**Hand-over after the visit: five-axis delta picker, hung over a belt**

The buyer is an integrator who builds a packing cell for one confectionery site. The robot lifts goods off a belt, turns and tips them, and sets them in open packs. He buys the mechanism without motors, because the site standardises on its own servos.

**Work**
- Payload 3 kg, its centre of gravity up to 50 mm off the tool flange.
- Working circle 1100 mm, 220 mm high at the rim and 350 mm in the middle, at the moving platform's centre.
- 5 g within the middle 600 mm with the tool plumb; 3 g elsewhere or with it tipped.
- The tool turns without end at 200 rpm and tips 80° each way at 100 rpm, both at once.
- Repeats within 0.3 mm and half a degree.
- Two shifts a day in a dry hall; wiped, never hosed.

**Fit**
- Five braked servos, 3000 rpm, shaft 19 × 40 mm: three of 1 kW (pilot 80, M6 on 100) and two of 750 W (pilot 70, M6 on 90).
- Tools to ISO 9409-1-63-4-M6.
- Hangs on M12 screws from a frame that is open in the middle. The frame leaves 220 mm above the mounting plane, motors not counted.
- Head within an 800 mm circle, without motors and arms. At most 55 kg without motors.

**Site**
- No cable may move over the packs, and no grease or loose part may drop into them.
- After a motor change, the fitter must find an axis's zero without measuring instruments.

**Business**
- 60 a year. A premium product: accuracy and uptime come before price.
- We are a machine shop with lathes and three-axis mills. There is no money for moulds or casting patterns.

# The design

## What the circle asks of the links

At the rim, the platform's far pivot lies 550 + 265 − 107 = 708 mm inward of its shoulder. The drive shafts to the wrist may lean about 44°, which puts the rim's top 600 mm under the shoulders and its bottom at 820. There the pivot is 1083 mm away. An arm of 295 mm with its elbow 27 mm low, plus an 850 mm rod, reaches 1146 mm. An 800 mm rod would leave only 13 mm before arm and rod stand in line, where the platform is hard to control.

The arms then work from 55° up to 93° down at 820 mm depth. Their buffers stop them at 68° and 102°.

Lifting at 5 g asks 3 × (50 + 10) = 180 N at the flange, and swinging asks 150 N. With the moving parts, I estimate 225 N m at a shoulder and 1520 N in a rod at worst. Both are still to be measured.

## Five axes, and no cable over the packs

| Question | Chosen | Alternative | Why it loses |
|---|---|---|---|
| Driving turn and tilt | Two nested telescopes from the head | Servos on the platform | At about 3 kg each, they add twice the payload, and their cables move |
| Torque through the outer telescope | Hexagon tube between preloaded rollers | Plastic guide on the same hexagon | 0.1 mm a side over half a flat, 9.8 mm, is 0.58° each way |
| Rod joints | Needle bearings on crossed pins | Balls held by springs | The springs must keep sockets shut against 1520 N, and can drop |
| Tilt gearing | Spur and bevel pairs, 7.8:1 | Bevel pair alone, 2:1 | 21 N m of tilt puts 10.5 N m in the inner shaft's joints, not 2.7 |
| Head | Bolted plates | Casting | Needs a pattern |

The spur pair, 18 and 70 teeth of module 1, sets the tilt axis 44 mm ahead of the platform's centre. That offset loads the turning axis, and I accept it.

## The telescopes

The platform stays level, so both cardans lean alike. With their forks in phase, the second cancels the first's uneven turning. The parts enforce the phase: one pair of the hexagon's flats is 35.2 mm apart, the others 36, and pins clock the bonded joints.

At the rim's top the lean is atan(550 / 573) = 43.8°. The outer tube then carries 20 / cos 43.8° = 28 N m. Six rollers take it on treads 7.15 mm off the flats' middles: 28 / 6 / 0.00715 = 650 N each on average. That calls for a hardened, ground hexagon. Eccentric pins set the preload.

Neither the cardans' open needle cups nor the guide cap, 0.3 mm off the flats, would hold grease back. So a rubber washer 0.8 mm thick is glued over each cup's mouth, in the 1 mm before the pin's shoulder, and a rubber ring, pressed into the cap and kept in by the roller cage, wipes the hexagon.

The cardans may stand 616 to 1042 mm apart between the end buffers. The middle of the room, 655 to 1055 mm deep, uses 628 to 1028.

Inside runs the drive of the tilt: a bought ball spline between two 16 mm universal joints, centred on the cardans.

## Torque, axis by axis

- **Shoulders:** 1 kW at 3000 rpm is 3.2 N m. Through 31:1 that gives 99 N m lasting and about 296 peak, before losses, against 225 asked. The gearbox is rated 180 lasting and 315 peak, and its own bearings carry the arm.
- **Turn:** with the tool tipped, the payload is 44 + 128 = 172 mm out, so 3 × 30 × 0.172 = 15.5 N m. The wrist's own mass brings it to about 20. The 46:54 spur pair leaves 17 N m for a 40 N m gearbox and 1.7 for a 2.4 N m servo.
- **Tilt:** 150 N × 0.128 m = 19 N m, about 21 with the flange and its bridge. The 20 N m gearbox sees 2.7 and the servo 0.9.

The spur pair's 100 mm centre distance lets the two wrist servos stand side by side, with 5.5 mm between their adapters.

Turning the tool alone also tilts it, by 360 × 18/70 × 15/30 = 46° a turn. The controller must run the tilt servo along.

## Arms, rods and pivots

The arm is a 60 × 56 mm carbon tube. At its hub end it sees 225 × 245/295 = 187 N m, or 37 MPa.

The rods are 18 × 16 mm carbon tube. Over 850 mm they buckle at π² × 120 000 × 1936 / 850² = 3.2 kN, twice the worst force.

Each elbow and platform lug holds a hardened cross tube in two needle cups. Two clevises fill it with 12 mm shanks and one M5 screw draws them together. The rod pulls 17 mm outside the tube: 1520 × 17 / 162 = 160 MPa at the shank's root, hence 42CrMo4.

## Pieces at sixty a year

| Pieces | Material | Process and what it asks |
|---|---|---|
| Top plate, cheeks, stop plates | 6061 | Milled from 20 mm plate; edge holes in jigs |
| Bridge, housings, drive lid, platform | 6061 | Milled or turned; bearing seats open to one side |
| Hubs, elbows | 6061 | Turned spigot, then milled |
| Yokes, rotor, rod ends, side plates | 7075 | Turned and milled; high load for little mass |
| Arm, rod and telescope tubes | Carbon fibre | Bought to length, bonded |
| Clevises | 42CrMo4 | Turned and milled from tempered bar |
| Cross shafts, rollers, cardan pins, spur gears | 16MnCr5 | Turned or hobbed, case-hardened, ground |
| Hexagon tube | 100Cr6 | Milled, induction-hardened, ground, hard-chromed |
| Joint pins, tool flange, pivot caps | Stainless 303 | Turned |
| Guide cap, slide head, thrust and eye washers | Acetal | Turned |
| Buffers | Polyurethane | Turned |

Bought: gearboxes, bearings, universal joints, ball spline, bevel gears, seals and screws.

## Cables, building and service

All five motors stay on the head, so their cables run straight to the cabinet. Tool hoses clip to a forearm and to four M3 threads on the platform.

The head is screwed and dowelled first, then takes gearboxes and bonded arms. The telescopes are nested on the bench and joined to a hollow shaft above and to the platform with its wrist below; the shaft is then pushed up through the head. Shim, bearing, gear wheel and nut follow from above, then the lid with both wrist gearboxes. The six rods are pinned in last, and each comes off with hand tools.

For zeroing, a pin goes through two reamed holes: 6 mm at a shoulder, 5 mm at the platform, 4 mm at the tilt.

## Check against the brief

- **3 kg at 5 g and 3 g:** to be tested. The estimates lie within servo and gearbox peaks.
- **Circle and heights:** met: 1100 mm, 250 at the rim, 400 in the middle. The rim's lowest 25 mm, below the height asked for, allows only 2 g.
- **Turn:** met: endless, 3000/10 × 46/54 = 256 rpm. A tool fed by hoses needs a rotary union for that.
- **Tilt:** met: 90° each way, 129 rpm alone and 103 while the tool turns at 200.
- **0.3 mm and half a degree:** the 0.3 mm is not met yet, and the half degree is to be tested. The wrist's gears alone leave about 0.2° at the tilt. With the tool plumb, that is 128 × 0.0035 = 0.45 mm at a load 50 mm off the flange, over the 0.3 asked. The bevel pair gives three quarters of it, and must be shimmed closer or preloaded before release.
- **Two shifts:** to be tested. This is the weakest spot: tilt peaks put 2.7 N m through the universal joints, whose lasting rating at 45° is about 1.4. Holding a tipped tool takes only about 0.6. The effective torque over the packing cycle has to be worked out, here and at the shoulders, whose servos last at 99 N m; above 1.4 the tilt needs larger joints.
- **Servos and tool pattern:** met; every clamp hub has room for a 40 mm shaft.
- **M12 mounting:** met, with six threads in the top plate.
- **220 mm above the mounting plane:** met, 196.
- **800 mm circle:** met, 698 over the motor adapters.
- **55 kg:** met by estimate, about 48.
- **No moving cable:** met.
- **Nothing dropping:** not met yet, and still to be tested. Screws get thread locker and most bearings are sealed, the cardans' needle cups by their washers, but the rollers' needle cages are not. The wiper guards the telescope's mouth; its foot needs a catch for the rollers' grease. The inner tube runs through there with 2.5 mm round it and is pushed in from below, so the room for a catch that also stops what runs down this tube, and lets air pass, has to be worked out.
- **Zeroing without instruments:** met at the shoulders and the tilt. The turn's pin also enters the second cardan ear, half a turn off, so the right ear needs a mark, which the model doesn't have yet.
- **Dry hall, wiped:** to be tested. Most outer parts are anodised or stainless, but clevises and cardan pins are only phosphated. If they rust, they need a nickel coat, but not where the pins' needles run.
- **Lathes and three-axis mills, no moulds:** no piece needs a mould or pattern, but hobbing, broaching, hardening, grinding and coating go beyond these machines and must be bought in.
- **Price:** not costed.

One weak stop and two hazards stay open. The cardans' end stop is metal on metal and suits only jogging, so at speed the controller must hold the lean to 45°. A single runaway arm reaches its lower buffer only if the other two hang 15° low; otherwise that cardan stop ends its travel, and pieces may break off. Near the rim no servo brake is sure to bite in time, so the manual demands a cell guard that holds the pieces, and that every pack beneath is scrapped before a restart. That alone doesn't meet the ban on loose parts: the buyer has yet to say whether he takes on both, and if not, the cardans need a stop that survives a runaway arm. And without the servos' brakes the platform sinks onto the telescope's buffer, which can crush a hand at a motor change. Each arm needs a captive lock that holds it, at whatever angle a dead motor leaves it, before that motor comes off; where it can grip is still open.

The model that follows still lacks the catch, the arm locks and the ear's mark, and its bevel pair has too much play. I won't release it until all four are put right.

design.py (build123d, millimetres) builds the pieces and their assembly, and ends with product, the parts list, where each made piece names the folder of its shop programs. Its other words: bodies: what moves as one, the first standing still; joins: how the copies of a body hold; joints: a tree, each at 0 in the pose drawn; stops: copies that meet at the end of a range; loops: pins that close a linkage; couples: gears, screws, belts and cables; order: each copy with the way it comes from, and how far; show: about six seconds of the product at work; stands: false if it is held, hung or bolted down; mounted: what a wall, door or bench holds; yearly: how many are made in a year; spec: the ratings, loads, sizes and flows of such a product; drives: what moves each axis; tools: tool points with their payload; tolerances: datums, sizes and fits that matter, by piece. Part 1 of 4:

FILE: design.py
from math import acos, asin, atan2, cos, degrees, dist, hypot, pi, radians, sin, sqrt, tan

from build123d import *


# ---- Links. Heights on the head count from the shoulder plane, those on the wrist from the platform's pivots.
SHOULDER_HEIGHT = 887.2  # over the tool flange's lowest edge
ARM_ANGLES = (0, 120, 240)
SHOULDER_R, ARM, ELBOW_DROP, ROD, ROD_GAP, PLATFORM_R = 265, 295, 27, 850, 102, 107
ARM_UP, ARM_DOWN, TILT_RANGE = 68, 102, 90
UPPER_CARDAN_Z, LOWER_CARDAN_Z = -5, 22
TILT_X, TILT_Z = 44, -75
WRIST_TURN, WRIST_TILT = -60, 70
LEAN = degrees(asin((SHOULDER_R + ARM - PLATFORM_R) / ROD))
PLATFORM_Z = -ELBOW_DROP - ROD * cos(radians(LEAN))
# Working room: 250 high at the rim of 1100 (600 to 850 under the shoulders), 400 high in the middle (655 to 1055). It takes an arm 55 degrees up and 98.6 down, leans the cardans 43.8,
# and ends 12 or more short of the telescope's buffers. The controller's limits are 64 up, 100 down and 45 of lean. Beyond them an arm meets its buffer, and the lower cardan's
# ears land on the rotor's deck or the socket's throat, at 45.5 to 50.5 degrees by the way it leans and before anything touches the inner shaft. 100 N on the platform is then 200 MPa in a trunnion.
# Rating: 3 kg, its centre of gravity up to 50 off the flange, at 5 g within a circle of 670, at 3 g beyond it or with the tool tipped, and at 2 g in the rim's lowest 25; with that centre 100 off, three quarters of these.
# At the worst that asks 225 N m of a shoulder (190 in a pick of 25 x 305 x 25, 33 at rest), 1520 N of a rod, 20 N m of axis 4 and 21 of axis 5. The needle cups bear 3.3 times that rod force in an eye, and 3.2 times in an elbow or a lug.
PAYLOAD_OFFSET = 50

# ---- Standard parts
PITCH = {3: 0.5, 4: 0.7, 5: 0.8, 6: 1, 8: 1.25, 10: 1.5, 12: 1.75}
CLEARANCE = {3: 3.4, 4: 4.5, 5: 5.5, 6: 6.6, 8: 9}
COUNTERBORE = {4: 8, 5: 10, 6: 11, 8: 15}
CAP_HEAD = {4: 7, 5: 8.5, 6: 10, 8: 13}
SOCKET = {3: 2.5, 4: 3, 5: 4, 6: 5, 8: 6}
SMALL_SOCKET = {3: 2, 4: 2.5, 5: 3, 6: 4}
BEARINGS = {  # bore, outside, width, inner ring's outside
    "608": (8, 22, 7, 12.5), "6800": (10, 19, 5, 12.9), "6900": (10, 22, 6, 13.8), "6902": (15, 28, 7, 19.2), "16002": (15, 32, 8, 20.4),
    "6908": (40, 62, 12, 47), "6810": (50, 65, 7, 55.5), "four-point": (130, 146, 8, 137)}
NEEDLE_CUPS = {"BK0808": (8, 12, 8), "HK1014": (10, 14, 14), "HK1614": (16, 22, 14)}  # ISO 3245: shaft, outside, width
NEEDLE_CAGE, EYE_RACE = (5, 8, 10), 16  # ISO 3030: shaft, outside, width; the width of an eye's inner ring
CUP_GRIP, CUP_PLAY, CUP_FLOOR, CUP_SUNK = 0.025, 0.03, 0.5, 0.2  # interference and play, on the diameter; a closed cup's floor; how far a cup lies under a thrust face
SHIMS = {"Drive shim": (40, 50, 1), "Pinion shim": (10, 16, 1), "Deck shim": (8, 14, 0.5), "Tilt shim": (15, 21, 0.5)}  # DIN 988; they are picked to set the play
BACKLASH, BEVEL_BACKLASH = 0.025, 0.04  # each gear's share: of a spur gear in modules, of a bevel gear in mm
LEAD_IN, SLIP, BOND = 0.5, 0.04, 0.2  # chamfer of a seat; play of a pilot and of a bonded joint, on the diameter
DIAMOND_PLAY, DIAMOND_GRIP = 0.02, 0.02  # a diamond dowel in H7: play over its lands, f7, and interference of its shank, p6, which keeps it from turning
DIAMOND_STEP, DIAMOND_ROOM = 2, 0.5  # how much wider than the shank its head is, and the room between the head and the floor of its hole
GRIP, LIGHT_GRIP = 0.01, 0.006  # interference of a bearing's ring, on the diameter

# ---- Head
HEAD_TOP, PLATE, PLATE_CORNER = 105, 20, 0.5
HEAD_UNDER = HEAD_TOP - PLATE
TOP_END, TOP_SIDE, TOP_BLEND = 256, 46, 110
CHEEK_OUT, CHEEK_IN, CHEEK_THIN = -60, -40, -48
CHEEK_R, CHEEK_LOW, CHEEK_TAIL, CHEEK_RISE, CHEEK_STEP, CHEEK_CORNER, CHEEK_BLEND = 69, 5, -82.5, 88, 120, 270, 80
WINDOW_LENGTH, WINDOW_HEIGHT, WINDOW_Z = 144, 30, 72
BRIDGE_DECK, BRIDGE_CAVITY, BRIDGE_BEARING_Z, BRIDGE_REACH, BRIDGE_GALLERY = 55, 90, 44, 78, 108
BLOCK_TOP, BLOCK_THICK, BLOCK_END = 45, 19, -68
STOP_Y, STOP_FOOT, STOP_KNEE, STOP_TOE, BUFFER_TOP = 5, -68, -49, 222, 42
TOE_BEVEL, TOE_CLEAR = 30, 37  # the toe's bevel: its angle, and how far it stays from the arm's axis
LABEL_SIZE, LABEL_AT = (63, 49, 0.5), (166, 61)

# ---- Shoulder gearbox, along its axis from the cheek's outer face
GEARBOX_PILOT, GEARBOX_FLANGE, GEARBOX_BODY, GEARBOX_LENGTH, GEARBOX_SPIGOT, FLANGE_THICK = 95, 124, 94, 68, 60, 8
OUTPUT_D, OUTPUT_FACE, OUTPUT_PILOT, OUTPUT_PCD = 66, -22, 31.5, 50  # ISO 9409-1-50-7-M6
ADAPTER_SIDE, ADAPTER_THICK, ADAPTER_BORE = 92, 30, 52
ARM_MOTOR_PILOT, ARM_MOTOR_PCD, ARM_MOTOR_SHAFT = 80, 100, 19  # IEC 60072 flange FF100
ARM_RATIO, ROTATION_RATIO, TILT_RATIO = 31, 10, 3

# ---- Upper arm and rods
HUB_R, HUB_IN, HUB_OUT, HUB_NOSE, HUB_POCKET, HUB_FLOOR = 36, CHEEK_OUT - OUTPUT_FACE, 42, 50, 62, 10
JIG_X, JIG_Z, JIG_D, JIG_DEEP = 40.5, 20, 4, 6  # two holes in the hub's slant
COVER_D, COVER_THICK, COVER_PLAY = 66, 3, 0.1
BUFFER_X, BUFFER_D = 28, 32
ARM_TUBE_D, ARM_TUBE_BORE, ARM_SPIGOT = 60, 56, 38
ELBOW_BACK, ELBOW_R, ELBOW_BARREL, ELBOW_POCKET, ELBOW_NOTCH = -32, 30.5, 14, 48, 10
PIVOT_HALF, WASHER, END_PLAY = 33, 1, 0.05  # half the length of an elbow's or a lug's barrel; the room for a thrust washer, and its play
CROSS_END, SHANK_D, SHANK_ROOT, LAP = PIVOT_HALF + WASHER, 12, 0.8, 10
CLEVIS_D, CLEVIS_WIDE, CLEVIS_SLOT, CLEVIS_FLOOR, EAR_R = 26, 22, 16, -10, 11
CLEVIS_BACK, NECK_FLOOR = CROSS_END - ROD_GAP / 2, CLEVIS_FLOOR - 4.5
EYE_R, EYE_THICK, EYE_RECESS, EYE_BAR, NECK_THICK, NECK_END, ROD_SEAT = 9.5, 15, 16, 25, 13, 28, 40
ROD_D, ROD_BORE, ROD_SPIGOT = 18, 16, 30
PIN_HEAD, PIN_COLLAR, PIN_JOURNAL, PIN_HEAD_THICK, SOCKET_FLATS, SOCKET_DEEP = 13, 10, 7, 2, 3, 2.5

# ---- Drive block
DRIVE_X, DRIVE_HALF, DRIVE_RIGHT, DRIVE_STEP = -100, 66, 52, -70
DRIVE_UNDER, DRIVE_WAIST, DRIVE_FLOOR, DRIVE_TOP, DRIVE_BEARING_Z = 112, 153, 157, 189, 140
DRIVE_BOSS, DRIVE_SPIGOT, EYE_AT, EYE_D, WEB = 102, 64, (-145, 131), 14, 16
LID_LOW, LID_HIGH, LID_STEP = 197, 209, -51
SIDE_COVER, SIDE_RECESS = (10, 102, 80), 6
WHEEL_KEYWAY, PINION_KEYWAY, INNER_KEYWAY, NUT_THREAD = (8, 23.3), (6, 12.8), (5, 9.3), (40, 1.5)  # DIN 6885: width, reach from the axis (the hollow shaft takes a smaller key); M40 x 1.5
ROTATION_MODULE, ROTATION_PINION, ROTATION_WHEEL, ROTATION_TEETH_Z = 2, 46, 54, (158.5, 174.5)
WHEEL_Z, NUT_Z, NUT_HEIGHT, COUPLING_FLOOR = 152, 176, 11, 164.5
SHAFT_TOP, INNER_KEYWAY_Z = NUT_Z + NUT_HEIGHT, COUPLING_FLOOR + 3
ROTATION_BODY, ROTATION_LENGTH, ROTATION_PILOT, ROTATION_SHAFT, FLARE_HEIGHT, FLARE_NECK, FLARE_SIDE = 78, 23, 50, 20, 47, 27, 88
ROTATION_NECK, ROTATION_CARRIER = 12, 25  # the neck with the output's bearings, sunk in the lid; the top of the planet carrier
TILT_BODY, TILT_LENGTH, TILT_PILOT, TILT_SHAFT, TOWER_SIDE, TOWER_HEIGHT, TOWER_FOOT, TOWER_STEP = 60, 68, 40, 14, 100, 104, 86, 6
TOWER_BORE, TOWER_SPIGOT, TOWER_PLAY = 66, 3, 0.08  # the tower stands 3 clear of its gearbox, and is centred by a ring on the lid
WRIST_MOTOR_PILOT, WRIST_MOTOR_PCD, WRIST_MOTOR_SHAFT = 70, 90, 19  # servo flange 80
HUB_BORE_DEEP = 38  # each clamp hub ends 5 or more under its adapter's face, so a motor's shaft of 40 has room

# ---- Cardans and telescopes, along each member from its cardan's centre. The cardans run from 616 to 1042 apart, from buffer to buffer.
YOKE_IN, YOKE_OUT, YOKE_EAR, THROAT = 31, 41, 12, 39
RING_R, RING_FLAT, RING_BORE, RING_HEIGHT, RING_EDGE = 30, 29, 40, 19, 2.5
RING_MOUTH, RING_WAIST = 49, 12.6  # the bore flares, and clears the inner joint up to 50 degrees
CARDAN_HEAD, CARDAN_SEAT, CARDAN_THREAD, CARDAN_HEAD_THICK, CARDAN_SOCKET = 16, 40.5, 10, 2, (5, 3.5)  # M10 x 1
CARDAN_PLAY = 0.08  # between each pin's tip and the floor of its cup
CARDAN_SEAL = (8, 14, 0.8)  # a rubber washer over each cup's mouth, in the 1 mm before the pin's shoulder
WIPER_RING = (45, 1.5)  # outside and thickness of the rubber ring in the guide cap
YOKE_HUB, YOKE_END, YOKE_SCREW_Z, YOKE_SCREW_SEAT = 58, 63, 52, 26
SOCKET_EAR, SOCKET_TIP, SOCKET_THROAT, SOCKET_BORE = 34, 13.5, 37.5, 31  # the lower cardan's ears are square-ended: they are the stops of the lean
EAR_WIDE, EAR_TOP, EAR_LAND, EAR_FOOT, EAR_SHOULDER = 24, 11, 0.5, 36, 4  # the chamfer round an ear's outer face is the land that the socket meets
LEAN_STOP = degrees(asin(SOCKET_THROAT / hypot(YOKE_OUT, EAR_TOP - EAR_LAND)) - atan2(EAR_TOP - EAR_LAND, YOKE_OUT))
NUT_RING_SEAT, NUT_RING_BORE, NUT_RING_HEIGHT, NUT_RING_SLIT = 31.5, 20, 12, 2.6
HEX, HEX_ROUND, HEX_NECK, HEX_CORNER, HEX_GRIP, HEX_BORE, HEX_END = 36, 41, 39, 5, 0.03, 31, 562
HEX_KEY = 0.8  # one pair of flats stands closer by this, so the tube enters its yoke and its guide only with the cardans in phase
HEAD_THREAD, SLIDE_HEAD, HEAD_HUB, HEAD_PLAY, AIR_WAY = (35, 1.5), 14, 4, 0.5, 8  # M35 x 1.5
HEX_SHOULDER = HEX_END - NUT_HEIGHT - SLIDE_HEAD
CUSHION_BORE, CUSHION_D, CUSHION, CUSHION_WELL, CUSHION_Z = 42, 56, 10, 62, 44  # the telescope's buffers
TUBE_D, TUBE_BORE, TUBE_START, SOCKET_END = 68, 64, 49, 84
COLLAR_TOP, COLLAR_D, COLLAR_LENGTH, COLLAR_SEAT, WIPER, CAGE_FLANGE = 549, 78, 139, 40, 3, 4
TUBE_END = COLLAR_TOP - COLLAR_LENGTH + COLLAR_SEAT
CAGE_LENGTH, ROLLER_INSET, ROLLER_SLOT, PHASE_PIN, PHASE_PIN_R = 35, 9, 16, 5, 32.4
ROLLER_D, ROLLER_WIDE, ROLLER_THROW, ROLLER_HEAD, ROLLER_TAIL, ROLLER_PIN_END = 12, 20, 0.3, 6, 4, 17
TREAD_IN, TREAD_OUT, TREAD_RELIEF = 5, 9.3, 0.2  # a tread, from the roller's middle; it runs off half a millimetre short of the flat's edge
CARDANS_APART, SHORTEST = UPPER_CARDAN_Z - PLATFORM_Z - LOWER_CARDAN_Z, HEX_END + CUSHION_Z + CUSHION
LONGEST = HEX_SHOULDER + HEAD_HUB - CUSHION + COLLAR_TOP - WIPER - CAGE_LENGTH
JOINT_D, JOINT_END, JOINT_THROAT, JOINT_PIN, JOINT_BORE = 16, 26, 9.5, 19, 10  # DIN 808, 10 x 16 x 52
BAR_D, BAR_BORE, BAR_END, BALL_R, BALL_PITCH_R = 12, 6, 552, 1.2, 6.5  # the shaft of the ball spline and its two grooves
SPLINE_NUT_D, SPLINE_NUT_LENGTH, SPLINE_NUT_Z, SPLINE_KEYWAY = 21, 54, 497, (3, 11.9)
BUSH_D, BUSH_BORE, BUSH_TOP, BUSH_LENGTH, PLUG_LENGTH, BUSH_PIN = 28, 13.5, 547, 25, 18, 4
INNER_D, INNER_RAW, INNER_BORE, INNER_START, INNER_END = 26, 22, 23, 40, 494

# ---- Platform and wrist
PLATFORM_D, PLATFORM_BORE, LUG_R, SEAT_TOP, PLATFORM_UNDER, RETAINER, LIP = 170, 152, 14, -11, -19, 6, 141
NIP = 0.15  # the platform bearing stands this far out of both seats, so that its rings are clamped
ROTOR_UNDER, DECK, RIM_IN, RIM_OUT, ROTOR_BOSS, BOSS_TOP, CLAMP_THICK = -25.5, -16.5, 57, 67.5, 13, -5, 3
PAD, ISLAND_R, DECK_CORNER = SEAT_TOP - NIP, 14.5, 4.2  # the ears stand on pads, and the deck bearing sits in an island
WRIST_TOP, GEAR_FLOOR, WRIST_PLATE, WRIST_HALF, WRIST_R, BEVEL_ROOM = -27, -34.5, -38.5, 34, 35, 63
WRIST_MODULE, WRIST_PINION, WRIST_WHEEL, WRIST_TEETH_Z = 1, 18, 70, (-34, -27.5)
BEVEL_MODULE, BEVEL_PINION, BEVEL_WHEEL, BEVEL_FACE, BEVEL_FRONT, BEVEL_BACK = 2, 15, 30, 11, 21, 32
BEVEL_BORE, BEVEL_FLATS, FLAT_PLAY, BEVEL_HUB, PINION_ROOM = 12, 10, 0.08, 20, (39, 31)  # the pinion's seat and room
TILT_BEARING_Y, WHEEL_SEAT_Y, CAP_THICK, STOP_R, SQUARE, DECK_BEARING_Z = 27, 12, 10, 20, 11, -19.5
CAP_SCREW_R, CAP_LUG_R, CAP_LUGS = 36, 4.5, (90, 225, 315)
SIDE_Y, SIDE_THICK, SIDE_R, SIDE_HALF, SIDE_END, PIVOT_CAP = 45, 8, 21, 27, 62, 32
SLIT, SLIT_END, SIDE_CLAMP_Y, SIDE_NOTCH = 2.6, 14, -11, (13, -5.8)  # each side plate is a slit clamp on its square
TILT_BRIDGE, TILT_BOSS, TOOL_D, TOOL_THICK, TOOL_SPIGOT = 6, 10, 84, 6, 46
TOOL_BORE, TOOL_PCD = 40, 63  # ISO 9409-1-63-4-M6
FLUTES, FLUTE_D = 12, 6

# ---- Mastering: a pin through two reamed holes zeroes each encoder
ARM_MASTER = 6  # through the stop plate into the hub's back, with the arm level
TURN_MASTER, TURN_MASTER_AT = 5, 60  # through the platform's wall into a cardan ear
TILT_MASTER, TILT_MASTER_R = 4, 28  # through a side plate into its bearing cap, with the flange plumb

UP, DOWN = (Align.CENTER, Align.CENTER, Align.MIN), (Align.CENTER, Align.CENTER, Align.MAX)
X, Y, Z = Vector(1, 0, 0), Vector(0, 1, 0), Vector(0, 0, 1)
FLIP, TO_X, TO_Y = Rot(180, 0, 0), Rot(0, 90, 0), Rot(-90, 0, 0)  # they turn z down, to +x, to +y


# ================================================================ Sketches, patterns and holes
def polar(r, angle):
    return r * cos(radians(angle)), r * sin(radians(angle))


def facing(way, *points):
    """Places on a face that looks that way."""
    return [Location(Plane(p, z_dir=way)) for p in points]


def bolt_circle(d, count, start=0, on=Location()):
    return [on * Rot(0, 0, start + 360 * k / count) * Pos(d / 2, 0, 0) for k in range(count)]


def radial(r, z, count, start=0):
    return [place * TO_X for place in bolt_circle(2 * r, count, start, Pos(0, 0, z))]


def sunk(places, depth):
    return [place * Pos(0, 0, -depth) for place in places]


def within(frames, places):
    return [frame * place for frame in frames for place in places]


def toward(place, other):
    """The place, turned so that its x points to the other."""
    return Location(Plane(place.position, other.position - place.position, Plane(place).z_dir))


def inward(pair, depth):
    """That deep in the first of two holes, looking on into it, with x to the second."""
    return [toward(*pair) * Pos(0, 0, -depth) * FLIP]


def wrap(circles):
    """The outline that runs anticlockwise round circles (x, y, r): r = 0 is a corner, r < 0 a hollow."""
    pairs = list(zip(circles, circles[1:] + circles[:1]))
    normals = [atan2(b[1] - a[1], b[0] - a[0]) - acos((a[2] - b[2]) / dist(a[:2], b[:2])) for a, b in pairs]
    edges = []
    for k, (a, b) in enumerate(pairs):
        on = lambda c, t: (c[0] + c[2] * cos(t), c[1] + c[2] * sin(t))
        if a[2]:
            sweep = (normals[k] - normals[k - 1]) % (2 * pi) - (2 * pi if a[2] < 0 else 0)
            edges.append(Edge.make_three_point_arc(*(on(a, normals[k - 1] + f * sweep) for f in (0, 0.5, 1))))
        edges.append(Edge.make_line(on(a, normals[k]), on(b, normals[k])))
    return Face(Wire(edges))


def rounded(corners):
    """An anticlockwise polygon of corners (x, y) or (x, y, radius)."""
    circles = []
    for before, (x, y, *radius), after in zip(corners[-1:] + corners[:-1], corners, corners[1:] + corners[:1]):
        a, b = ((Vector(*p[:2]) - Vector(x, y)).normalized() for p in (before, after))
        r = radius[0] if radius else 0
        centre = Vector(x, y) + (a + b) * (r / abs(a.cross(b).Z) if r else 0)
        circles.append((centre.X, centre.Y, r if b.cross(a).Z > 0 else -r))
    return wrap(circles)


def hexagon(flats, corner, start=0, closer=0):
    """With a flat that faces the angle start; that flat and the one across from it may stand closer than the others."""
    x = (flats - closer) / 2
    y, peak = (flats - x) / sqrt(3), flats / sqrt(3)
    return Rot(0, 0, start) * rounded([(*at, corner) for at in ((x, y), (0, peak), (-x, y), (-x, -y), (0, -peak), (x, -y))])


def chamfered(profile, edge=LEAD_IN):
    """A turned profile, anticlockwise (r, z), with its square outside corners broken; (r, z, c) has a chamfer of its own."""
    points = []
    for before, (r, z, *own), after in zip(profile[-1:] + profile[:-1], profile, profile[1:] + profile[:1]):
        a, b = (Vector(*p[:2]) - Vector(r, z) for p in (before, after))
        square = r > 0 and b.normalized().cross(a.normalized()).Z > 0.98 and min(a.length, b.length) > 2.2 * edge
        size = own[0] if own else edge * square
        points += [(r + size * v.X / v.length, z + size * v.Y / v.length) for v in (a, b)] if size else [(r, z)]
    return points


def section(profile, edge=LEAD_IN):
    return Face(Wire.make_polygon([(r, 0, z) for r, z in chamfered(profile, edge)]))


def sleeve(bore, outside, z0, z1):
    return [(bore / 2, z0), (outside / 2, z0), (outside / 2, z1), (bore / 2, z1)]


def drilled(places, d, depth):
    with Locations(*places):
        Cylinder(d / 2, depth, align=DOWN, mode=Mode.SUBTRACT)


def coned(places, d, depth):
    with Locations(*places):
        Cone(d / 2 - depth, d / 2, depth, align=DOWN, mode=Mode.SUBTRACT)


def tapped(places, d, depth):
    """A blind thread, drilled two and a half pitches deeper."""
    drilled(places, d, depth)
    drilled(places, d - PITCH[d], depth + 2.5 * PITCH[d])


def threaded(places, d, depth):
    """A thread right through."""
    drilled(places, d, depth)


def reamed(places, d, depth):
    """An H7 hole."""
    drilled(places, d, depth)


def dowelled(frames, pair, d, depth):
    """Two blind H7 holes in each frame: the first for a diamond dowel's head, the second for a round dowel."""
    reamed(within(frames, pair[:1]), d + DIAMOND_STEP, d + DIAMOND_ROOM)
    reamed(within(frames, pair[1:]), d, depth)


def counterbored(places, d, depth, sink):
    drilled(places, CLEARANCE[d], depth)
    drilled(places, COUNTERBORE[d], sink)


def countersunk(places, d, depth):
    drilled(places, CLEARANCE[d], depth)
    coned(places, 2.24 * d, 0.62 * d)


def seat(places, d, depth, lead=LEAD_IN):
    drilled(places, d, depth)
    coned(places, d + 2 * lead, lead + 0.1)


def housing(size):
    """The radius of a bearing's M7 seat."""
    return (BEARINGS[size][1] - LIGHT_GRIP) / 2


def journal(size):
    """The radius of a bearing's m5 journal."""
    bore = BEARINGS[size][0]
    return (bore + (GRIP if bore >= 10 else LIGHT_GRIP)) / 2


def bearing_seat(places, size, deeper=0, lead=0.3):
    seat(places, 2 * housing(size), BEARINGS[size][2] + deeper, lead)


def cup_seat(places, size, deeper=0):
    """The R6 seat of a drawn needle cup."""
    seat(places, NEEDLE_CUPS[size][1] - CUP_GRIP, NEEDLE_CUPS[size][2] + deeper, 0.3)


def half_tooth(module, teeth, r, backlash):
    """Half the angle that a 20 degree involute tooth takes at radius r."""
    pitch, involute = module * teeth / 2, lambda t: tan(t) - t
    return (pi * module / 2 - backlash) / (2 * pitch) + involute(radians(20)) - involute(acos(min(pitch * cos(radians(20)) / r, 1)))


def spur_outline(module, teeth):
    """A spur gear with a tooth on +x."""
    radii = [module * (teeth / 2 + f) for f in (-1.25, -0.3, 1)]
    edges = []
    for k in range(teeth):
        flank = lambda n, side: [polar(r, 360 * n / teeth + side * degrees(half_tooth(module, teeth, r, BACKLASH * module))) for r in radii]
        rising, falling = flank(k, -1), flank(k, 1)[::-1]
        edges += [Edge.make_three_point_arc(*rising), Edge.make_line(rising[2], falling[0]),
                  Edge.make_three_point_arc(*falling), Edge.make_line(falling[2], flank(k + 1, -1)[0])]
    return Face(Wire(edges))


def hub_keyway(width, reach, z0, z1):
    with Locations((0, 0, z0)):
        Box(reach, width, z1 - z0, align=(Align.MIN, Align.CENTER, Align.MIN), mode=Mode.SUBTRACT)


def key_floor(r, z):
    """Where a key lies on a shaft along z: on the +x side, at radius r."""
    return Pos(r, 0, z) * TO_X


def shaft_keyway(floor, width, length):
    extrude(floor * wrap([(s * (length - width) / 2, 0, width / 2) for s in (-1, 1)]), width, mode=Mode.SUBTRACT)


# ================================================================ Hole patterns that two pieces share
ARM_TURNS = [Rot(0, 0, a) for a in ARM_ANGLES]
CHEEK_SCREWS = facing(-Y, *[(104 + 47 * k, CHEEK_OUT, HEAD_TOP - PLATE / 2) for k in range(4)])
CHEEK_DOWELS = facing(-Y, *[(174.5 + 47 * k, CHEEK_OUT, HEAD_TOP - PLATE / 2) for k in range(2)])
BRIDGE_SCREWS = facing(-Y, *[(x, CHEEK_OUT, 43) for x in (-52, 52)])
BRIDGE_DOWELS = facing(-Y, *[(x, CHEEK_OUT, 36) for x in (-28, 28)])
CORNER_SCREW = facing(-Y, (104, CHEEK_OUT, 14))
BLOCK_SCREW = facing(-Y, (-76, CHEEK_OUT - BLOCK_THICK, 33))
STOP_SCREWS, STOP_DOWELS = (facing(Z, *[(x, STOP_Y + PLATE / 2, HEAD_TOP) for x in xs]) for xs in ((203, 235), (219, 189)))
CEILING_HOLES = facing(Z, *[(x, 3, HEAD_TOP) for x in (120, 165)])  # M12
DRIVE_SCREWS = bolt_circle(80, 6, 0, Pos(0, 0, HEAD_UNDER) * FLIP)
GEARBOX_AT = Pos(SHOULDER_R, CHEEK_OUT, 0) * Rot(90, 0, 0)
GEARBOX_SCREWS = bolt_circle(113, 16)
ADAPTER_SCREWS = bolt_circle(84, 4, 30)
HUB_CENTRE, COVER_AT = Pos(0, HUB_IN + HUB_FLOOR, 0) * TO_Y, Pos(0, HUB_OUT, 0) * TO_Y
HUB_HOLES = bolt_circle(OUTPUT_PCD, 8, 0, HUB_CENTRE)  # the first takes the dowel
LID_SCREWS = facing(Z, *[(x, y, DRIVE_TOP) for x, y in ((DRIVE_X - 58, 0), (DRIVE_X, 58), (DRIVE_X, -58), (-58, 57), (-58, -57), (40, 57), (40, -57))])
LID_DOWELS = facing(Z, (-76, 57, DRIVE_TOP), (24, -60, DRIVE_TOP))
SIDE_SCREWS = facing(X, *[(DRIVE_RIGHT, y, z) for y in (-44, 44) for z in range(128, 183, 18)])
DRIVE_PLUG = facing(-X, (DRIVE_X - DRIVE_HALF + 0.5, 0, 165))  # spent grease leaves the spur gears' room here
DRIVE_NIPPLE = facing(Z, (DRIVE_X - 46, -12, LID_HIGH))  # over the pinion's teeth
ROTATION_SCREWS, TILT_SCREWS, TOWER_SCREWS = bolt_circle(66, 4, 45), bolt_circle(52, 4), bolt_circle(76, 4, 45)
FLARE_SCREWS = bolt_circle(66, 4)
CARDAN_PINS = radial(CARDAN_SEAT, 0, 2, 90)
YOKE_SCREWS = radial(YOKE_SCREW_SEAT, YOKE_SCREW_Z, 6)
KEEPER_SCREWS = bolt_circle(25, 3, 0, Pos(0, 0, THROAT) * FLIP)  # their washers keep the inner shaft's bearing in
CAP_SCREWS, CAGE_SCREWS = bolt_circle(51, 3, 90), bolt_circle(70, 3, 75) + bolt_circle(70, 3, 105)  # between the upper rollers
COLLAR_SCREW = radial(COLLAR_D / 2, -17, 1)  # it clocks the cage in the collar
# A pin through the collar and one through the socket go into two holes in line in the carbon tube, and set the bonds in phase
PHASE_HOLES = [place for z in ((TUBE_START + SOCKET_END) / 2, TUBE_END - COLLAR_SEAT / 2) for place in radial(YOKE_OUT, z, 1, 90)]
ROLLER_R = (HEX + ROLLER_D) / 2 - 0.02  # preloaded: each pin is turned until its roller presses with about 250 N
ROLLER_PINS = [Rot(0, 0, a) * Pos(ROLLER_R - HEX_KEY / 2 * (a % 180 == 90), 0, z) * TO_Y * Rot(0, 0, turn)
               for start, z, turn in ((30, -ROLLER_INSET, -90), (90, ROLLER_INSET - CAGE_LENGTH, 90)) for a in range(start, 360, 120)]  # x points to the cage's nearer end
ROLLERS, ROLLER_LOCKS = within(ROLLER_PINS, [Pos(ROLLER_THROW, 0, 0)]), within(ROLLER_PINS, [Pos(ROLLER_INSET, 0, ROLLER_PIN_END - 4) * TO_X])
BUSH_PINS, PLUG_PINS = (radial(INNER_D / 2, z, 2, 90) for z in (INNER_END - BUSH_LENGTH / 2, INNER_START + PLUG_LENGTH / 2))
RETAINER_SCREWS = bolt_circle(159, 6, 30, Pos(0, 0, PLATFORM_UNDER) * FLIP)
CLAMP_SCREWS = bolt_circle(122, 6, 0, Pos(0, 0, SEAT_TOP))
EAR_TURNS = [Location(), Rot(0, 0, 180)]
EAR_SCREWS, EAR_DOWEL = (facing(-Z, *[(x, (YOKE_IN + YOKE_OUT) / 2, ROTOR_UNDER) for x in xs]) for xs in ((-5.5, 5.5), (0,)))
WRIST_NOSE, WRIST_WING = (7, 18.5), (25, 42.5)
WRIST_SCREWS = facing(Z, *[(x, side * y, 0) for side in (-1, 1) for x, y in ((-side * WRIST_NOSE[0], WRIST_NOSE[1]), WRIST_WING)])
WRIST_DOWELS = facing(Z, *[(side * WRIST_NOSE[0], side * WRIST_NOSE[1], 0) for side in (-1, 1)])
WRIST_PLUGS = facing(X, *[(TILT_X + WRIST_R, side * 22, TILT_Z + 8) for side in (-1, 1)])  # grease goes in at one, and air out at the other
BOTH_SIDES = [TO_Y, Rot(0, 0, 180) * TO_Y]  # z outward along the tilt axis, y toward the flange
BEARING_CAP_SCREWS = [Pos(*polar(CAP_SCREW_R, a)) for a in CAP_LUGS]
SIDE_CLAMP = facing(X, (SIDE_NOTCH[0], SIDE_CLAMP_Y, SIDE_THICK / 2))
TILT_BRIDGE_SCREWS = facing(Z, *[(x, side * (SIDE_Y + SIDE_THICK / 2), 0) for side in (-1, 1) for x in (-19, 0, 19)])
TOOL_SCREWS, TOOL_HOLES, TOOL_DOWEL = bolt_circle(72, 4, 20), bolt_circle(TOOL_PCD, 4, 45), bolt_circle(TOOL_PCD, 1)
WHEEL_KEY, PINION_KEY, INNER_KEY, TILT_KEY = key_floor(16, 166.5), key_floor(6.5, 173), key_floor(4, 176), key_floor(4.5, 19)
SPLINE_KEY = key_floor(8.7, SPLINE_NUT_Z + SPLINE_NUT_LENGTH / 2)


# ================================================================ Head
def make_top_plate():
    crotch = (TOP_SIDE + CHEEK_IN / 2) / cos(radians(30))
    arm = [(crotch, CHEEK_IN, TOP_BLEND), (TOP_END, CHEEK_IN, PLATE_CORNER), (TOP_END, TOP_SIDE, PLATE_CORNER)]
    with BuildPart() as p:
        star = [(*polar(hypot(x, y), degrees(atan2(y, x)) + a), *r) for a in ARM_ANGLES for x, y, *r in arm]
        extrude(Pos(0, 0, HEAD_UNDER) * rounded(star), PLATE)
        seat([Pos(0, 0, HEAD_TOP)], DRIVE_SPIGOT, PLATE)
        drilled(DRIVE_SCREWS, CLEARANCE[6], PLATE)
        threaded(within(ARM_TURNS, CEILING_HOLES), 12, PLATE)
        reamed(within(ARM_TURNS[:2], [Pos(142, 25, HEAD_TOP)]), 10, PLATE)  # dowels of the cell frame
        counterbored(within(ARM_TURNS, STOP_SCREWS), 8, PLATE, 9)
        reamed(within(ARM_TURNS, STOP_DOWELS), 6, PLATE)
        tapped(sunk(within(ARM_TURNS, CHEEK_SCREWS), PLATE), 6, 17)
        dowelled(ARM_TURNS, sunk(CHEEK_DOWELS, PLATE), 8, 12)
    return p.part


def make_cheek():
    thin = CHEEK_THIN - CHEEK_OUT
    blend_x = SHOULDER_R - sqrt((CHEEK_R + CHEEK_BLEND + 1) ** 2 - (CHEEK_BLEND - CHEEK_LOW) ** 2)
    with BuildPart() as p:
        with BuildSketch(Plane.XZ.offset(-CHEEK_IN)):
            add(wrap([(CHEEK_TAIL, CHEEK_LOW, 0), (blend_x, CHEEK_LOW - CHEEK_BLEND, -CHEEK_BLEND), (SHOULDER_R, 0, CHEEK_R), (CHEEK_CORNER - 3, HEAD_TOP - 6, 6),
                      (CHEEK_RISE, HEAD_TOP, 0), (CHEEK_RISE - 6, HEAD_UNDER + 5.5, -6), (CHEEK_TAIL, HEAD_UNDER - 0.5, 0)]))
            with Locations((0, WINDOW_Z)):
                SlotOverall(WINDOW_LENGTH, WINDOW_HEIGHT, mode=Mode.SUBTRACT)
            tail = vertices().group_by(Axis.X)[0]
            lips = [v for v in vertices() if abs(v.X) < WINDOW_LENGTH / 2 and v.Y > WINDOW_Z + 1]
            fillet([*tail, *lips, vertices().group_by(Axis.Y)[-1].sort_by(Axis.X)[0]], PLATE_CORNER)
        extrude(amount=PLATE)
        room = rounded([(CHEEK_TAIL, -CHEEK_R), (CHEEK_STEP, -CHEEK_R), (CHEEK_STEP, HEAD_UNDER, 10), (CHEEK_RISE, HEAD_UNDER), (CHEEK_RISE, HEAD_TOP), (CHEEK_TAIL, HEAD_TOP)])
        extrude(Plane.XZ.offset(-CHEEK_IN) * room, PLATE - thin, mode=Mode.SUBTRACT)  # room for the cardan
        seat([GEARBOX_AT], GEARBOX_PILOT, PLATE)
        threaded(within([GEARBOX_AT], GEARBOX_SCREWS), 5, PLATE)
        countersunk(CHEEK_SCREWS + CORNER_SCREW, 6, PLATE)
        counterbored(BRIDGE_SCREWS, 6, thin, 6.5)
        reamed(CHEEK_DOWELS, 8, PLATE)
        reamed(BRIDGE_DOWELS, 4, thin)
        threaded(sunk(BLOCK_SCREW, BLOCK_THICK), 6, thin)
        drilled(facing(-Y, (250, CHEEK_OUT, 65), (287, CHEEK_OUT, 63), (205, CHEEK_OUT, 60)), 7, PLATE)  # for the transport lock
        drilled(facing(-Y, (106, CHEEK_OUT, 33), (82, CHEEK_OUT, 33)), CLEARANCE[5], thin)  # for hose clips
    return p.part


def make_bridge():
    # It ties the three cheeks together and holds the hollow shaft's lower bearing
    with BuildPart() as p:
        with BuildSketch(Plane.XY.offset(CHEEK_LOW)):
            RegularPolygon(-CHEEK_THIN, 3, major_radius=False, rotation=90)
            Circle(BRIDGE_REACH, mode=Mode.INTERSECT)
        extrude(amount=HEAD_UNDER - 0.5 - CHEEK_LOW)
        with Locations((0, 0, BRIDGE_DECK)):
            Cylinder(BRIDGE_GALLERY / 2, HEAD_UNDER - BRIDGE_DECK, align=UP, mode=Mode.SUBTRACT)
        drilled([Pos(0, 0, CHEEK_LOW) * FLIP], BRIDGE_CAVITY, BRIDGE_BEARING_Z - 2 - CHEEK_LOW)
        bearing_seat([Pos(0, 0, BRIDGE_BEARING_Z - 2) * FLIP], "6810", 2, LEAD_IN)
        drilled([Pos(0, 0, BRIDGE_BEARING_Z) * FLIP], 60, BRIDGE_DECK - BRIDGE_BEARING_Z)
        tapped(sunk(within(ARM_TURNS, BRIDGE_SCREWS), CHEEK_THIN - CHEEK_OUT), 6, 12)
        dowelled(ARM_TURNS, sunk(BRIDGE_DOWELS, CHEEK_THIN - CHEEK_OUT), 4, 9.5)
    return p.part


def make_corner_block():
    """It joins one cheek's tail to the inner face of the next."""
    on_next = lambda y: ((CHEEK_THIN + y / 2) / cos(radians(30)), y)
    front = CHEEK_OUT - BLOCK_THICK
    with BuildPart() as p:
        extrude(Pos(0, 0, CHEEK_LOW) * rounded([on_next(CHEEK_OUT), (*on_next(front), 2), (BLOCK_END, front), (BLOCK_END, CHEEK_OUT)]), BLOCK_TOP - CHEEK_LOW)
        counterbored(BLOCK_SCREW, 6, BLOCK_THICK, 6.5)
        drilled(facing(-Y, (-75, front, 14)), 5, 5)  # it drains the blind thread
        tapped(sunk(within(ARM_TURNS[2:], CORNER_SCREW), CHEEK_THIN - CHEEK_OUT), 6, 15)
    return p.part


TOE_PLANE = Pos(SHOULDER_R, 0, 0) * Rot(0, ARM_DOWN, 0) * Rot(TOE_BEVEL, 0, 0) * Pos(0, 0, -TOE_CLEAR)  # x runs along the arm at its lower stop


def make_stop_plate():
    """Its two slanted faces meet the hub's buffers at the ends of the arm's swing."""
    upper, lower = 90 + ARM_UP, 270 - ARM_DOWN
    on_face = lambda normal, z: (SHOULDER_R + (BUFFER_TOP - z * sin(radians(normal))) / cos(radians(normal)), z)
    root_x, root_z = polar(BUFFER_TOP / cos(radians((lower - upper) / 2)), (upper + lower) / 2)
    with BuildPart() as p:
        extrude(Plane.XZ.offset(-STOP_Y - PLATE) * rounded([
            (182, HEAD_UNDER), (182, 64, 3), (192, 60, 10), (200, -40, 30), (207, STOP_FOOT, 14), (STOP_TOE, STOP_FOOT, 3), (*on_face(lower, STOP_KNEE), 20),
            (SHOULDER_R + root_x, root_z, 20), on_face(upper, HEAD_UNDER)]), PLATE)
        with Locations(TOE_PLANE * Pos(HUB_NOSE, 0, 0)):  # the arm's tube has room here while the buffer gives
            Box(HUB_NOSE, 4 * PLATE, PLATE, align=(Align.MIN, Align.CENTER, Align.MIN), mode=Mode.SUBTRACT)
        reamed(facing(Y, (226, STOP_Y + PLATE, 43)), 6, PLATE)  # it locates the plate in the drilling jig
        reamed(facing(-X, (195, STOP_Y + PLATE / 2, 0)), ARM_MASTER, 30)
        tapped(sunk(STOP_SCREWS, PLATE), 8, 21)
        dowelled([Pos()], sunk(STOP_DOWELS, PLATE), 6, 11)
    return p.part


def make_rating_plate():
    with BuildPart() as p:
        with BuildSketch():
            RectangleRounded(*LABEL_SIZE[:2], 1)
        extrude(amount=LABEL_SIZE[2])
    return p.part


# ================================================================ Gearboxes (bought) and their adapters
def make_arm_gearbox():
    with BuildPart() as p:
        revolve(section([
            (OUTPUT_D / 2 + 0.1, -16), (GEARBOX_PILOT / 2, -16), (GEARBOX_PILOT / 2, 0), (GEARBOX_FLANGE / 2, 0), (GEARBOX_FLANGE / 2, FLANGE_THICK),
            (GEARBOX_BODY / 2, FLANGE_THICK), (GEARBOX_BODY / 2, GEARBOX_LENGTH), (GEARBOX_SPIGOT / 2, GEARBOX_LENGTH), (GEARBOX_SPIGOT / 2, GEARBOX_LENGTH + 3),
            (14.1, GEARBOX_LENGTH + 3), (14.1, 40), (OUTPUT_D / 2 + 0.1, 40)]), Axis.Z)
        drilled(sunk(GEARBOX_SCREWS, -FLANGE_THICK), CLEARANCE[5], FLANGE_THICK)
        drilled(sunk(ADAPTER_SCREWS, -GEARBOX_LENGTH), 5, 15)
    return p.part


OUTPUT_HOLES = bolt_circle(OUTPUT_PCD, 8, 0, Pos(0, 0, OUTPUT_FACE) * FLIP)


def make_arm_output():
    with BuildPart() as p:
        revolve(section(sleeve(0, OUTPUT_D, OUTPUT_FACE, 39.9)), Axis.Z)
        seat([Pos(0, 0, OUTPUT_FACE) * FLIP], OUTPUT_PILOT, 4)
        drilled(OUTPUT_HOLES[:1], 6, 7)
        drilled(OUTPUT_HOLES[1:], 6, 13)
    return p.part


def make_clamp_hub(shaft, start, neck, d, end, bore):
    """A gearbox's input: the sun shaft and the slit hub that grips the motor's shaft."""
    with BuildPart() as p:
        revolve(section([(0, start), (shaft / 2, start), (shaft / 2, neck), (d / 2, neck), (d / 2, end), (0, end)]), Axis.Z)
        seat([Pos(0, 0, end)], bore, HUB_BORE_DEEP)
        with Locations((0, -d / 2, end)):
            Box(1.2, d, 16, align=DOWN, mode=Mode.SUBTRACT)
        drilled(facing(X, (d / 2, -(d + bore) / 4, end - 9)), 7, d / 2 - 5)  # over the clamp screw's head
    return p.part


def make_arm_input():
    return make_clamp_hub(28, 40.1, GEARBOX_LENGTH + 3.1, 43, GEARBOX_LENGTH + ADAPTER_THICK - 5, ARM_MOTOR_SHAFT)


def make_motor_adapter():
    top = Pos(0, 0, ADAPTER_THICK)
    with BuildPart() as p:
        with BuildSketch():
            RectangleRounded(ADAPTER_SIDE, ADAPTER_SIDE, 8)
        extrude(amount=ADAPTER_THICK)
        seat([FLIP], GEARBOX_SPIGOT, 3.5)
        drilled([top], ADAPTER_BORE, ADAPTER_THICK)
        seat([top], ARM_MOTOR_PILOT, 4)
        counterbored(within([top], ADAPTER_SCREWS), 5, ADAPTER_THICK, 12)
        tapped(bolt_circle(ARM_MOTOR_PCD, 4, 45, top), 6, 14)
        drilled(facing(X, (ADAPTER_SIDE / 2, -15, 16)), 8, ADAPTER_SIDE / 2 - 10)  # for the clamp screw's key
    return p.part


def make_rotation_gearbox():
    with BuildPart() as p:
        revolve(section([(10.1, -ROTATION_NECK), (ROTATION_PILOT / 2, -ROTATION_NECK), (ROTATION_PILOT / 2, 0), (ROTATION_BODY / 2, 0), (ROTATION_BODY / 2, ROTATION_LENGTH),
                         (27, ROTATION_LENGTH), (27, 41), (12.1, 41), (12.1, ROTATION_CARRIER), (22.1, ROTATION_CARRIER), (22.1, 5), (10.1, 5)]), Axis.Z)
        drilled([s * FLIP for s in ROTATION_SCREWS], 5, 13)
        drilled(sunk(FLARE_SCREWS, -ROTATION_LENGTH), 5, 13)
    return p.part


def make_rotation_output():
    top = LID_HIGH + ROTATION_CARRIER - 0.1
    with BuildPart() as p:
        revolve(section([(0, 160), (ROTATION_SHAFT / 2, 160), (ROTATION_SHAFT / 2, LID_HIGH + 5.1), (22, LID_HIGH + 5.1), (22, top), (0, top)]), Axis.Z)
        shaft_keyway(PINION_KEY, 6, 20)
    return p.part


def make_rotation_input():
    return make_clamp_hub(24, ROTATION_CARRIER + 0.1, 41.1, 40, ROTATION_LENGTH + FLARE_HEIGHT - 5, WRIST_MOTOR_SHAFT)


FLARE = [(27, 0), (ROTATION_BODY / 2, 0), (ROTATION_BODY / 2 + 3, 4), (FLARE_SIDE / 2, FLARE_NECK - 4), (FLARE_SIDE / 2, FLARE_NECK), (56, FLARE_NECK + 2), (56, FLARE_HEIGHT),
         (WRIST_MOTOR_PILOT / 2, FLARE_HEIGHT), (WRIST_MOTOR_PILOT / 2, FLARE_HEIGHT - 4), (24, FLARE_HEIGHT - 4), (24, 18.5), (27, 18.5)]


def make_rotation_adapter():
    top = Pos(0, 0, FLARE_HEIGHT)
    with BuildPart() as p:
        revolve(section(FLARE), Axis.Z)
        Box(FLARE_SIDE + 1, FLARE_SIDE + 1, FLARE_HEIGHT, align=UP, mode=Mode.INTERSECT)
        counterbored(within([top], FLARE_SCREWS), 5, FLARE_HEIGHT, FLARE_HEIGHT - 20)
        tapped(bolt_circle(WRIST_MOTOR_PCD, 4, 45, top), 6, 12)
        drilled(facing(X, (FLARE_SIDE / 2 + 0.5, -15, FLARE_HEIGHT - 14)), 8, FLARE_SIDE / 2 - 10)  # for the clamp screw's key
    return p.part


def make_tilt_gearbox():
    # Inside the square tower
    with BuildPart() as p:
        revolve(section([(7.1, -3), (TILT_PILOT / 2, -3), (TILT_PILOT / 2, 0), (TILT_BODY / 2, 0), (TILT_BODY / 2, TILT_LENGTH),
                         (12.1, TILT_LENGTH), (12.1, 48), (20.1, 48), (20.1, 15), (7.1, 15)]), Axis.Z)
        drilled([s * FLIP for s in TILT_SCREWS], 5, 11)
    return p.part


def make_tilt_output():
    with BuildPart() as p:
        revolve(section([(0, 165), (TILT_SHAFT / 2, 165), (TILT_SHAFT / 2, LID_LOW + 15.1), (20, LID_LOW + 15.1), (20, LID_LOW + 47.9), (0, LID_LOW + 47.9)]), Axis.Z)
        shaft_keyway(INNER_KEY, 5, 16)
    return p.part


def make_tilt_input():
    return make_clamp_hub(24, 48.1, TILT_LENGTH + 0.1, 40, TOWER_HEIGHT - 6, WRIST_MOTOR_SHAFT)


def make_tilt_adapter():
    top = Pos(0, 0, TOWER_HEIGHT)
    with BuildPart() as p:
        Cylinder(TOWER_FOOT / 2, TOWER_STEP, align=UP)
        with BuildSketch(Plane.XY.offset(TOWER_STEP)):
            RectangleRounded(TOWER_SIDE, TOWER_SIDE, 3)
        extrude(amount=TOWER_HEIGHT - TOWER_STEP)
        seat([top], WRIST_MOTOR_PILOT, 4)
        seat(sunk([top], 4), TOWER_BORE, TOWER_HEIGHT - 4)
        coned([FLIP], TOWER_BORE + 2 * LEAD_IN, LEAD_IN + 0.1)
        tapped(bolt_circle(WRIST_MOTOR_PCD, 4, 45, top), 6, 14)
        tapped([s * FLIP for s in TOWER_SCREWS], 5, 10)
        drilled(facing(X, (TOWER_SIDE / 2, -15, TOWER_HEIGHT - 15)), 8, TOWER_SIDE / 2 - 10)  # for the clamp screw's key
    return p.part


# ================================================================ Upper arm
SPIGOT_R = (ARM_TUBE_BORE - BOND) / 2
HUB_BLANK = [(0, -HUB_R - 1), (56, -HUB_R - 1, 0), (56, HUB_NOSE - 16), (31, HUB_NOSE), (SPIGOT_R, HUB_NOSE), (SPIGOT_R, HUB_NOSE + ARM_SPIGOT),
             (25, HUB_NOSE + ARM_SPIGOT), (25, HUB_R), (0, HUB_R)]
HUB_DEEP = HUB_OUT - HUB_IN - HUB_FLOOR
HUB_SLANT = [(COVER_D / 2, HUB_OUT), (HUB_NOSE, 31)]
SLANT_ANGLE = atan2(HUB_OUT - HUB_SLANT[1][1], HUB_NOSE - COVER_D / 2)
JIG_HOLES = facing((sin(SLANT_ANGLE), cos(SLANT_ANGLE), 0), *[(JIG_X, HUB_OUT - (JIG_X - COVER_D / 2) * tan(SLANT_ANGLE), side * JIG_Z) for side in (-1, 1)])

def make_arm_hub():
    with BuildPart() as p:
        revolve(TO_X * section(HUB_BLANK), Axis.X)
        far = HUB_NOSE + ARM_SPIGOT + 1
        extrude(Plane.XZ.offset(-HUB_OUT) * wrap([(0, 0, HUB_R), (far, -HUB_R, 0), (far, HUB_R, 0)]), HUB_OUT - HUB_IN, mode=Mode.INTERSECT)
        extrude(rounded([*HUB_SLANT, (HUB_NOSE, HUB_OUT)]), HUB_R, both=True, mode=Mode.SUBTRACT)
        with Locations(*facing(-Y, (0, HUB_IN, 0))):
            Cylinder((OUTPUT_PILOT - SLIP) / 2, 3, align=UP)
        seat([COVER_AT], HUB_POCKET, HUB_DEEP)
        tapped([HUB_CENTRE], 3, 7)  # for the cover's standoff
        reamed(HUB_HOLES[:1], 6, HUB_FLOOR)
        drilled(HUB_HOLES[1:], CLEARANCE[6], HUB_FLOOR)
        reamed(facing(-X, (-HUB_R, STOP_Y + PLATE / 2, 0)), ARM_MASTER, HUB_R - HUB_POCKET / 2 + 1)
        drilled(JIG_HOLES, JIG_D, JIG_DEEP)  # square to the slant; the bonding jig's pins go in here
    return p.part


HUB_COVER = [(1.7, 0, 0), (HUB_POCKET / 2 - 3, 0), (HUB_POCKET / 2 - 3, -5), ((HUB_POCKET - COVER_PLAY) / 2, -5), ((HUB_POCKET - COVER_PLAY) / 2, 0),
             (COVER_D / 2, 0), (COVER_D / 2, COVER_THICK), (3.36, COVER_THICK), (1.7, COVER_THICK - 1.66)]


def make_hub_cover():
    with BuildPart() as p:
        revolve(section(HUB_COVER), Axis.Z)
    return p.part


BUFFER = sleeve(0, BUFFER_D, 0, BUFFER_TOP - HUB_R)


def make_buffer():
    # Cast polyurethane, 92 Shore A
    with BuildPart() as p:
        revolve(section(BUFFER), Axis.Z)
    return p.part


def make_tube(bore, outside, length, start=0):
    with BuildPart() as p:
        revolve(section(sleeve(bore, outside, start, start + length), 0), Axis.Z)
    return p.part


def pivot_bore(place):
    """The seats of a cross shaft's needle cups, one at each end."""
    ends = [place * side * Pos(0, 0, PIVOT_HALF) for side in BOTH_SIDES]
    cup_seat(ends, "HK1614", CUP_SUNK)
    drilled(ends[:1], 18, 2 * PIVOT_HALF)


ELBOW_END = ELBOW_BACK - ARM_SPIGOT
ELBOW_BLANK = [(0, ELBOW_BACK), (25, ELBOW_BACK), (25, ELBOW_END), (SPIGOT_R, ELBOW_END), (SPIGOT_R, ELBOW_BACK), (ELBOW_R, ELBOW_BACK), (ELBOW_R, ELBOW_BACK + 3),
               (ELBOW_R + 23, ELBOW_BACK + 26), (ELBOW_R + 23, ELBOW_BARREL + 1, 0), (0, ELBOW_BARREL + 1)]


def make_elbow():
    low = -ELBOW_DROP - ELBOW_BARREL
    with BuildPart() as p:
        revolve(TO_X * section(ELBOW_BLANK), Axis.X)
        side = wrap([(ELBOW_END, -ELBOW_R - 1, 0), (ELBOW_BACK, -ELBOW_R - 1, 0), (0, -ELBOW_DROP, ELBOW_BARREL), (-22, ELBOW_R - 9, 10), (ELBOW_END, ELBOW_R + 1, 0)])
        extrude(Plane.XZ * side, PIVOT_HALF, both=True, mode=Mode.INTERSECT)
        front = wrap([(0, 0, ELBOW_R), (-PIVOT_HALF, -12, 0), (-PIVOT_HALF, low - 1, 0), (PIVOT_HALF, low - 1, 0), (PIVOT_HALF, -12, 0)])
        extrude(Plane.YZ * front, -ELBOW_END, both=True, mode=Mode.INTERSECT)
        with BuildSketch(Plane.YZ.offset(ELBOW_BACK + 3)):
            Circle(ELBOW_POCKET / 2)
            with Locations((0, -15)):
                Rectangle(ELBOW_POCKET, ELBOW_POCKET, align=(Align.CENTER, Align.MAX), mode=Mode.SUBTRACT)
            fillet(vertices().group_by(Axis.Y)[0], 9)
            with Locations((0, ELBOW_POCKET / 2 - 3)):
                Circle(ELBOW_NOTCH / 2)
        extrude(amount=-2 * ELBOW_BACK, mode=Mode.SUBTRACT)
        pivot_bore(Pos(0, 0, -ELBOW_DROP))
    return p.part


# ================================================================ Pivots and rods
CROSS_R, SHANK_R, CLEVIS_END = NEEDLE_CUPS["HK1614"][0] / 2, (SHANK_D - SLIP / 2) / 2, 0.2 - (ROD_GAP + LAP) / 2
CROSS_SHAFT = [(SHANK_D / 2, -CROSS_END, SHANK_ROOT), (CROSS_R, -CROSS_END), (CROSS_R, CROSS_END), (SHANK_D / 2, CROSS_END, SHANK_ROOT)]
THRUST_WASHER = sleeve(2 * CROSS_R + 0.1, CLEVIS_D, 0, WASHER - END_PLAY)


def make_cross_shaft():
    # A hardened tube: the needles run on it, and the shanks of both clevises fill it
    with BuildPart() as p:
        revolve(section(CROSS_SHAFT, 0.3), Axis.Z)
    return p.part


def make_thrust_washer():
    # It takes the rods' side force, between clevis and barrel
    with BuildPart() as p:
        revolve(section(THRUST_WASHER, 0), Axis.Z)
    return p.part


CLEVIS_BLANK = [(0, CLEVIS_END), (SHANK_R, CLEVIS_END), (SHANK_R, CLEVIS_BACK), (CLEVIS_D / 2, CLEVIS_BACK), (CLEVIS_D / 2, EAR_R + 0.5, 0), (0, EAR_R + 0.5)]


def clevis():
    """z runs out along the cross shaft, the pin along x."""
    revolve(section(CLEVIS_BLANK), Axis.Z)
    fillet(edges().filter_by(GeomType.CIRCLE).filter_by_position(Axis.Z, CLEVIS_BACK - 0.1, CLEVIS_BACK + 0.1).sort_by(SortBy.RADIUS)[0], SHANK_ROOT)
    side = CLEVIS_D / 2 + 0.5
    ear = wrap([(0, 0, EAR_R), (-side, CLEVIS_FLOOR, 0), (-side, CLEVIS_END, 0), (side, CLEVIS_END, 0), (side, CLEVIS_FLOOR, 0)])
    extrude(Plane.YZ * ear, CLEVIS_WIDE / 2, both=True, mode=Mode.INTERSECT)
    with Locations((0, 0, CLEVIS_FLOOR)):
        Box(CLEVIS_SLOT, 2 * CLEVIS_D, CLEVIS_D, align=UP, mode=Mode.SUBTRACT)
    room = rounded([(-CLEVIS_SLOT / 2, 6, 3.2), (CLEVIS_SLOT / 2, 6, 3.2), (CLEVIS_SLOT / 2, CLEVIS_D), (-CLEVIS_SLOT / 2, CLEVIS_D)])  # for the rod's neck
    for turn in (0, 180):
        extrude(Pos(0, 0, NECK_FLOOR) * Rot(0, 0, turn) * room, CLEVIS_FLOOR - NECK_FLOOR, mode=Mode.SUBTRACT)
    with Locations((SLIP / 4, 0, (LAP - ROD_GAP) / 2)):  # the two shanks lap in the middle of the cross shaft, which keeps their pins parallel
        Box(SHANK_D, 2 * SHANK_D, LAP, align=(Align.MAX, Align.CENTER, Align.MAX), mode=Mode.SUBTRACT)
    reamed(facing(X, (CLEVIS_WIDE / 2, 0, 0)), PIN_COLLAR, CLEVIS_WIDE)


def make_clevis():
    with BuildPart() as p:
        clevis()
        countersunk([Pos(0, 0, CLEVIS_FLOOR)], 5, CLEVIS_FLOOR - CLEVIS_END)
    return p.part


def make_tapped_clevis():
    # One long screw draws both clevises against the ends of the cross shaft
    with BuildPart() as p:
        clevis()
        tapped([Pos(0, 0, CLEVIS_END) * FLIP], 5, LAP + 16)
        drilled([Pos(0, 0, CLEVIS_END) * FLIP], CLEARANCE[5], LAP)
    return p.part


ROD_END_BLANK = [(0, -EYE_R - 0.5), (EYE_BAR / 2, -EYE_R - 0.5, 0), (EYE_BAR / 2, EYE_R / 2), (11, EYE_R), (11, NECK_END - 4), (ROD_D / 2, NECK_END), (ROD_D / 2, ROD_SEAT),
                 ((ROD_BORE - BOND) / 2, ROD_SEAT), ((ROD_BORE - BOND) / 2, ROD_SEAT + ROD_SPIGOT), (6, ROD_SEAT + ROD_SPIGOT), (6, ROD_SEAT - 4), (0, ROD_SEAT - 4)]


def make_rod_end():
    """z runs along the rod; the neck is hollowed on the inner side, -y, to clear the elbow at full swing."""
    far = ROD_SEAT + ROD_SPIGOT + 1
    with BuildPart() as p:
        revolve(section(ROD_END_BLANK, 0.3), Axis.Z)
        extrude(Plane.YZ * wrap([(0, 0, EYE_R), (EYE_R, far, 0), (-12, far, 0), (-12, 33, 0), (-8, 21.5, -6), (-6.5, 12.5, -4.5)]), ROD_D, both=True, mode=Mode.INTERSECT)
        with Locations(*[(side * (NECK_THICK + ROD_D) / 2, 0, NECK_END) for side in (-1, 1)]):
            Box(ROD_D, 2 * ROD_D, 2 * NECK_END, align=DOWN, mode=Mode.SUBTRACT)
        with BuildSketch(Plane.YZ):  # between the clevis's ears, the eye is thicker than the neck
            Circle(EYE_R)
        extrude(amount=EYE_THICK / 2, both=True)
        faces = facing(X, (EYE_THICK / 2, 0, 0)) + facing(-X, (-EYE_THICK / 2, 0, 0))
        seat(faces, EYE_RECESS, EYE_THICK / 2 - CUP_HALF, 0.1)
        cup_seat(sunk(faces[:1], EYE_THICK / 2 - CUP_HALF), "HK1014")
    return p.part


CUP_HALF, RACE_HALF = NEEDLE_CUPS["HK1014"][2] / 2, EYE_RACE / 2
PIN_R, JOURNAL_R, PIN_TOP = (PIN_COLLAR - SLIP / 2) / 2, (PIN_JOURNAL + LIGHT_GRIP) / 2, CLEVIS_WIDE / 2 + PIN_HEAD_THICK
PIN_END, SLEEVE_BORE_R = RACE_HALF + 2.5, JOURNAL_R + SLIP / 4
JOINT_PIN_PROFILE = [(0, -PIN_END), (JOURNAL_R, -PIN_END), (JOURNAL_R, RACE_HALF), (PIN_R, RACE_HALF), (PIN_R, CLEVIS_WIDE / 2),
                     (PIN_HEAD / 2, CLEVIS_WIDE / 2, 0), (PIN_HEAD / 2, PIN_TOP, 1), (0, PIN_TOP)]
JOINT_SLEEVE = [(SLEEVE_BORE_R, RACE_HALF, 0), (PIN_R, RACE_HALF, 0.2), (PIN_R, CLEVIS_WIDE / 2), (PIN_HEAD / 2, CLEVIS_WIDE / 2, 0), (PIN_HEAD / 2, PIN_TOP, 1),
                (3.36, PIN_TOP), (1.7, PIN_TOP - 1.66), (1.7, PIN_END + 0.3, 0), (SLEEVE_BORE_R, PIN_END + 0.3)]
EYE_WASHER = sleeve(PIN_COLLAR + 0.1, EYE_RECESS + 2 * SLIP, 0, WASHER - END_PLAY)


def make_eye_washer():
    # Pressed into each face of the eye, it guides the rod between the clevis's ears
    with BuildPart() as p:
        revolve(section(EYE_WASHER, 0), Axis.Z)
    return p.part


def hex_socket(z, flats=SOCKET_FLATS, depth=SOCKET_DEEP):
    extrude(Pos(0, 0, z - depth) * hexagon(flats, 0), depth, mode=Mode.SUBTRACT)
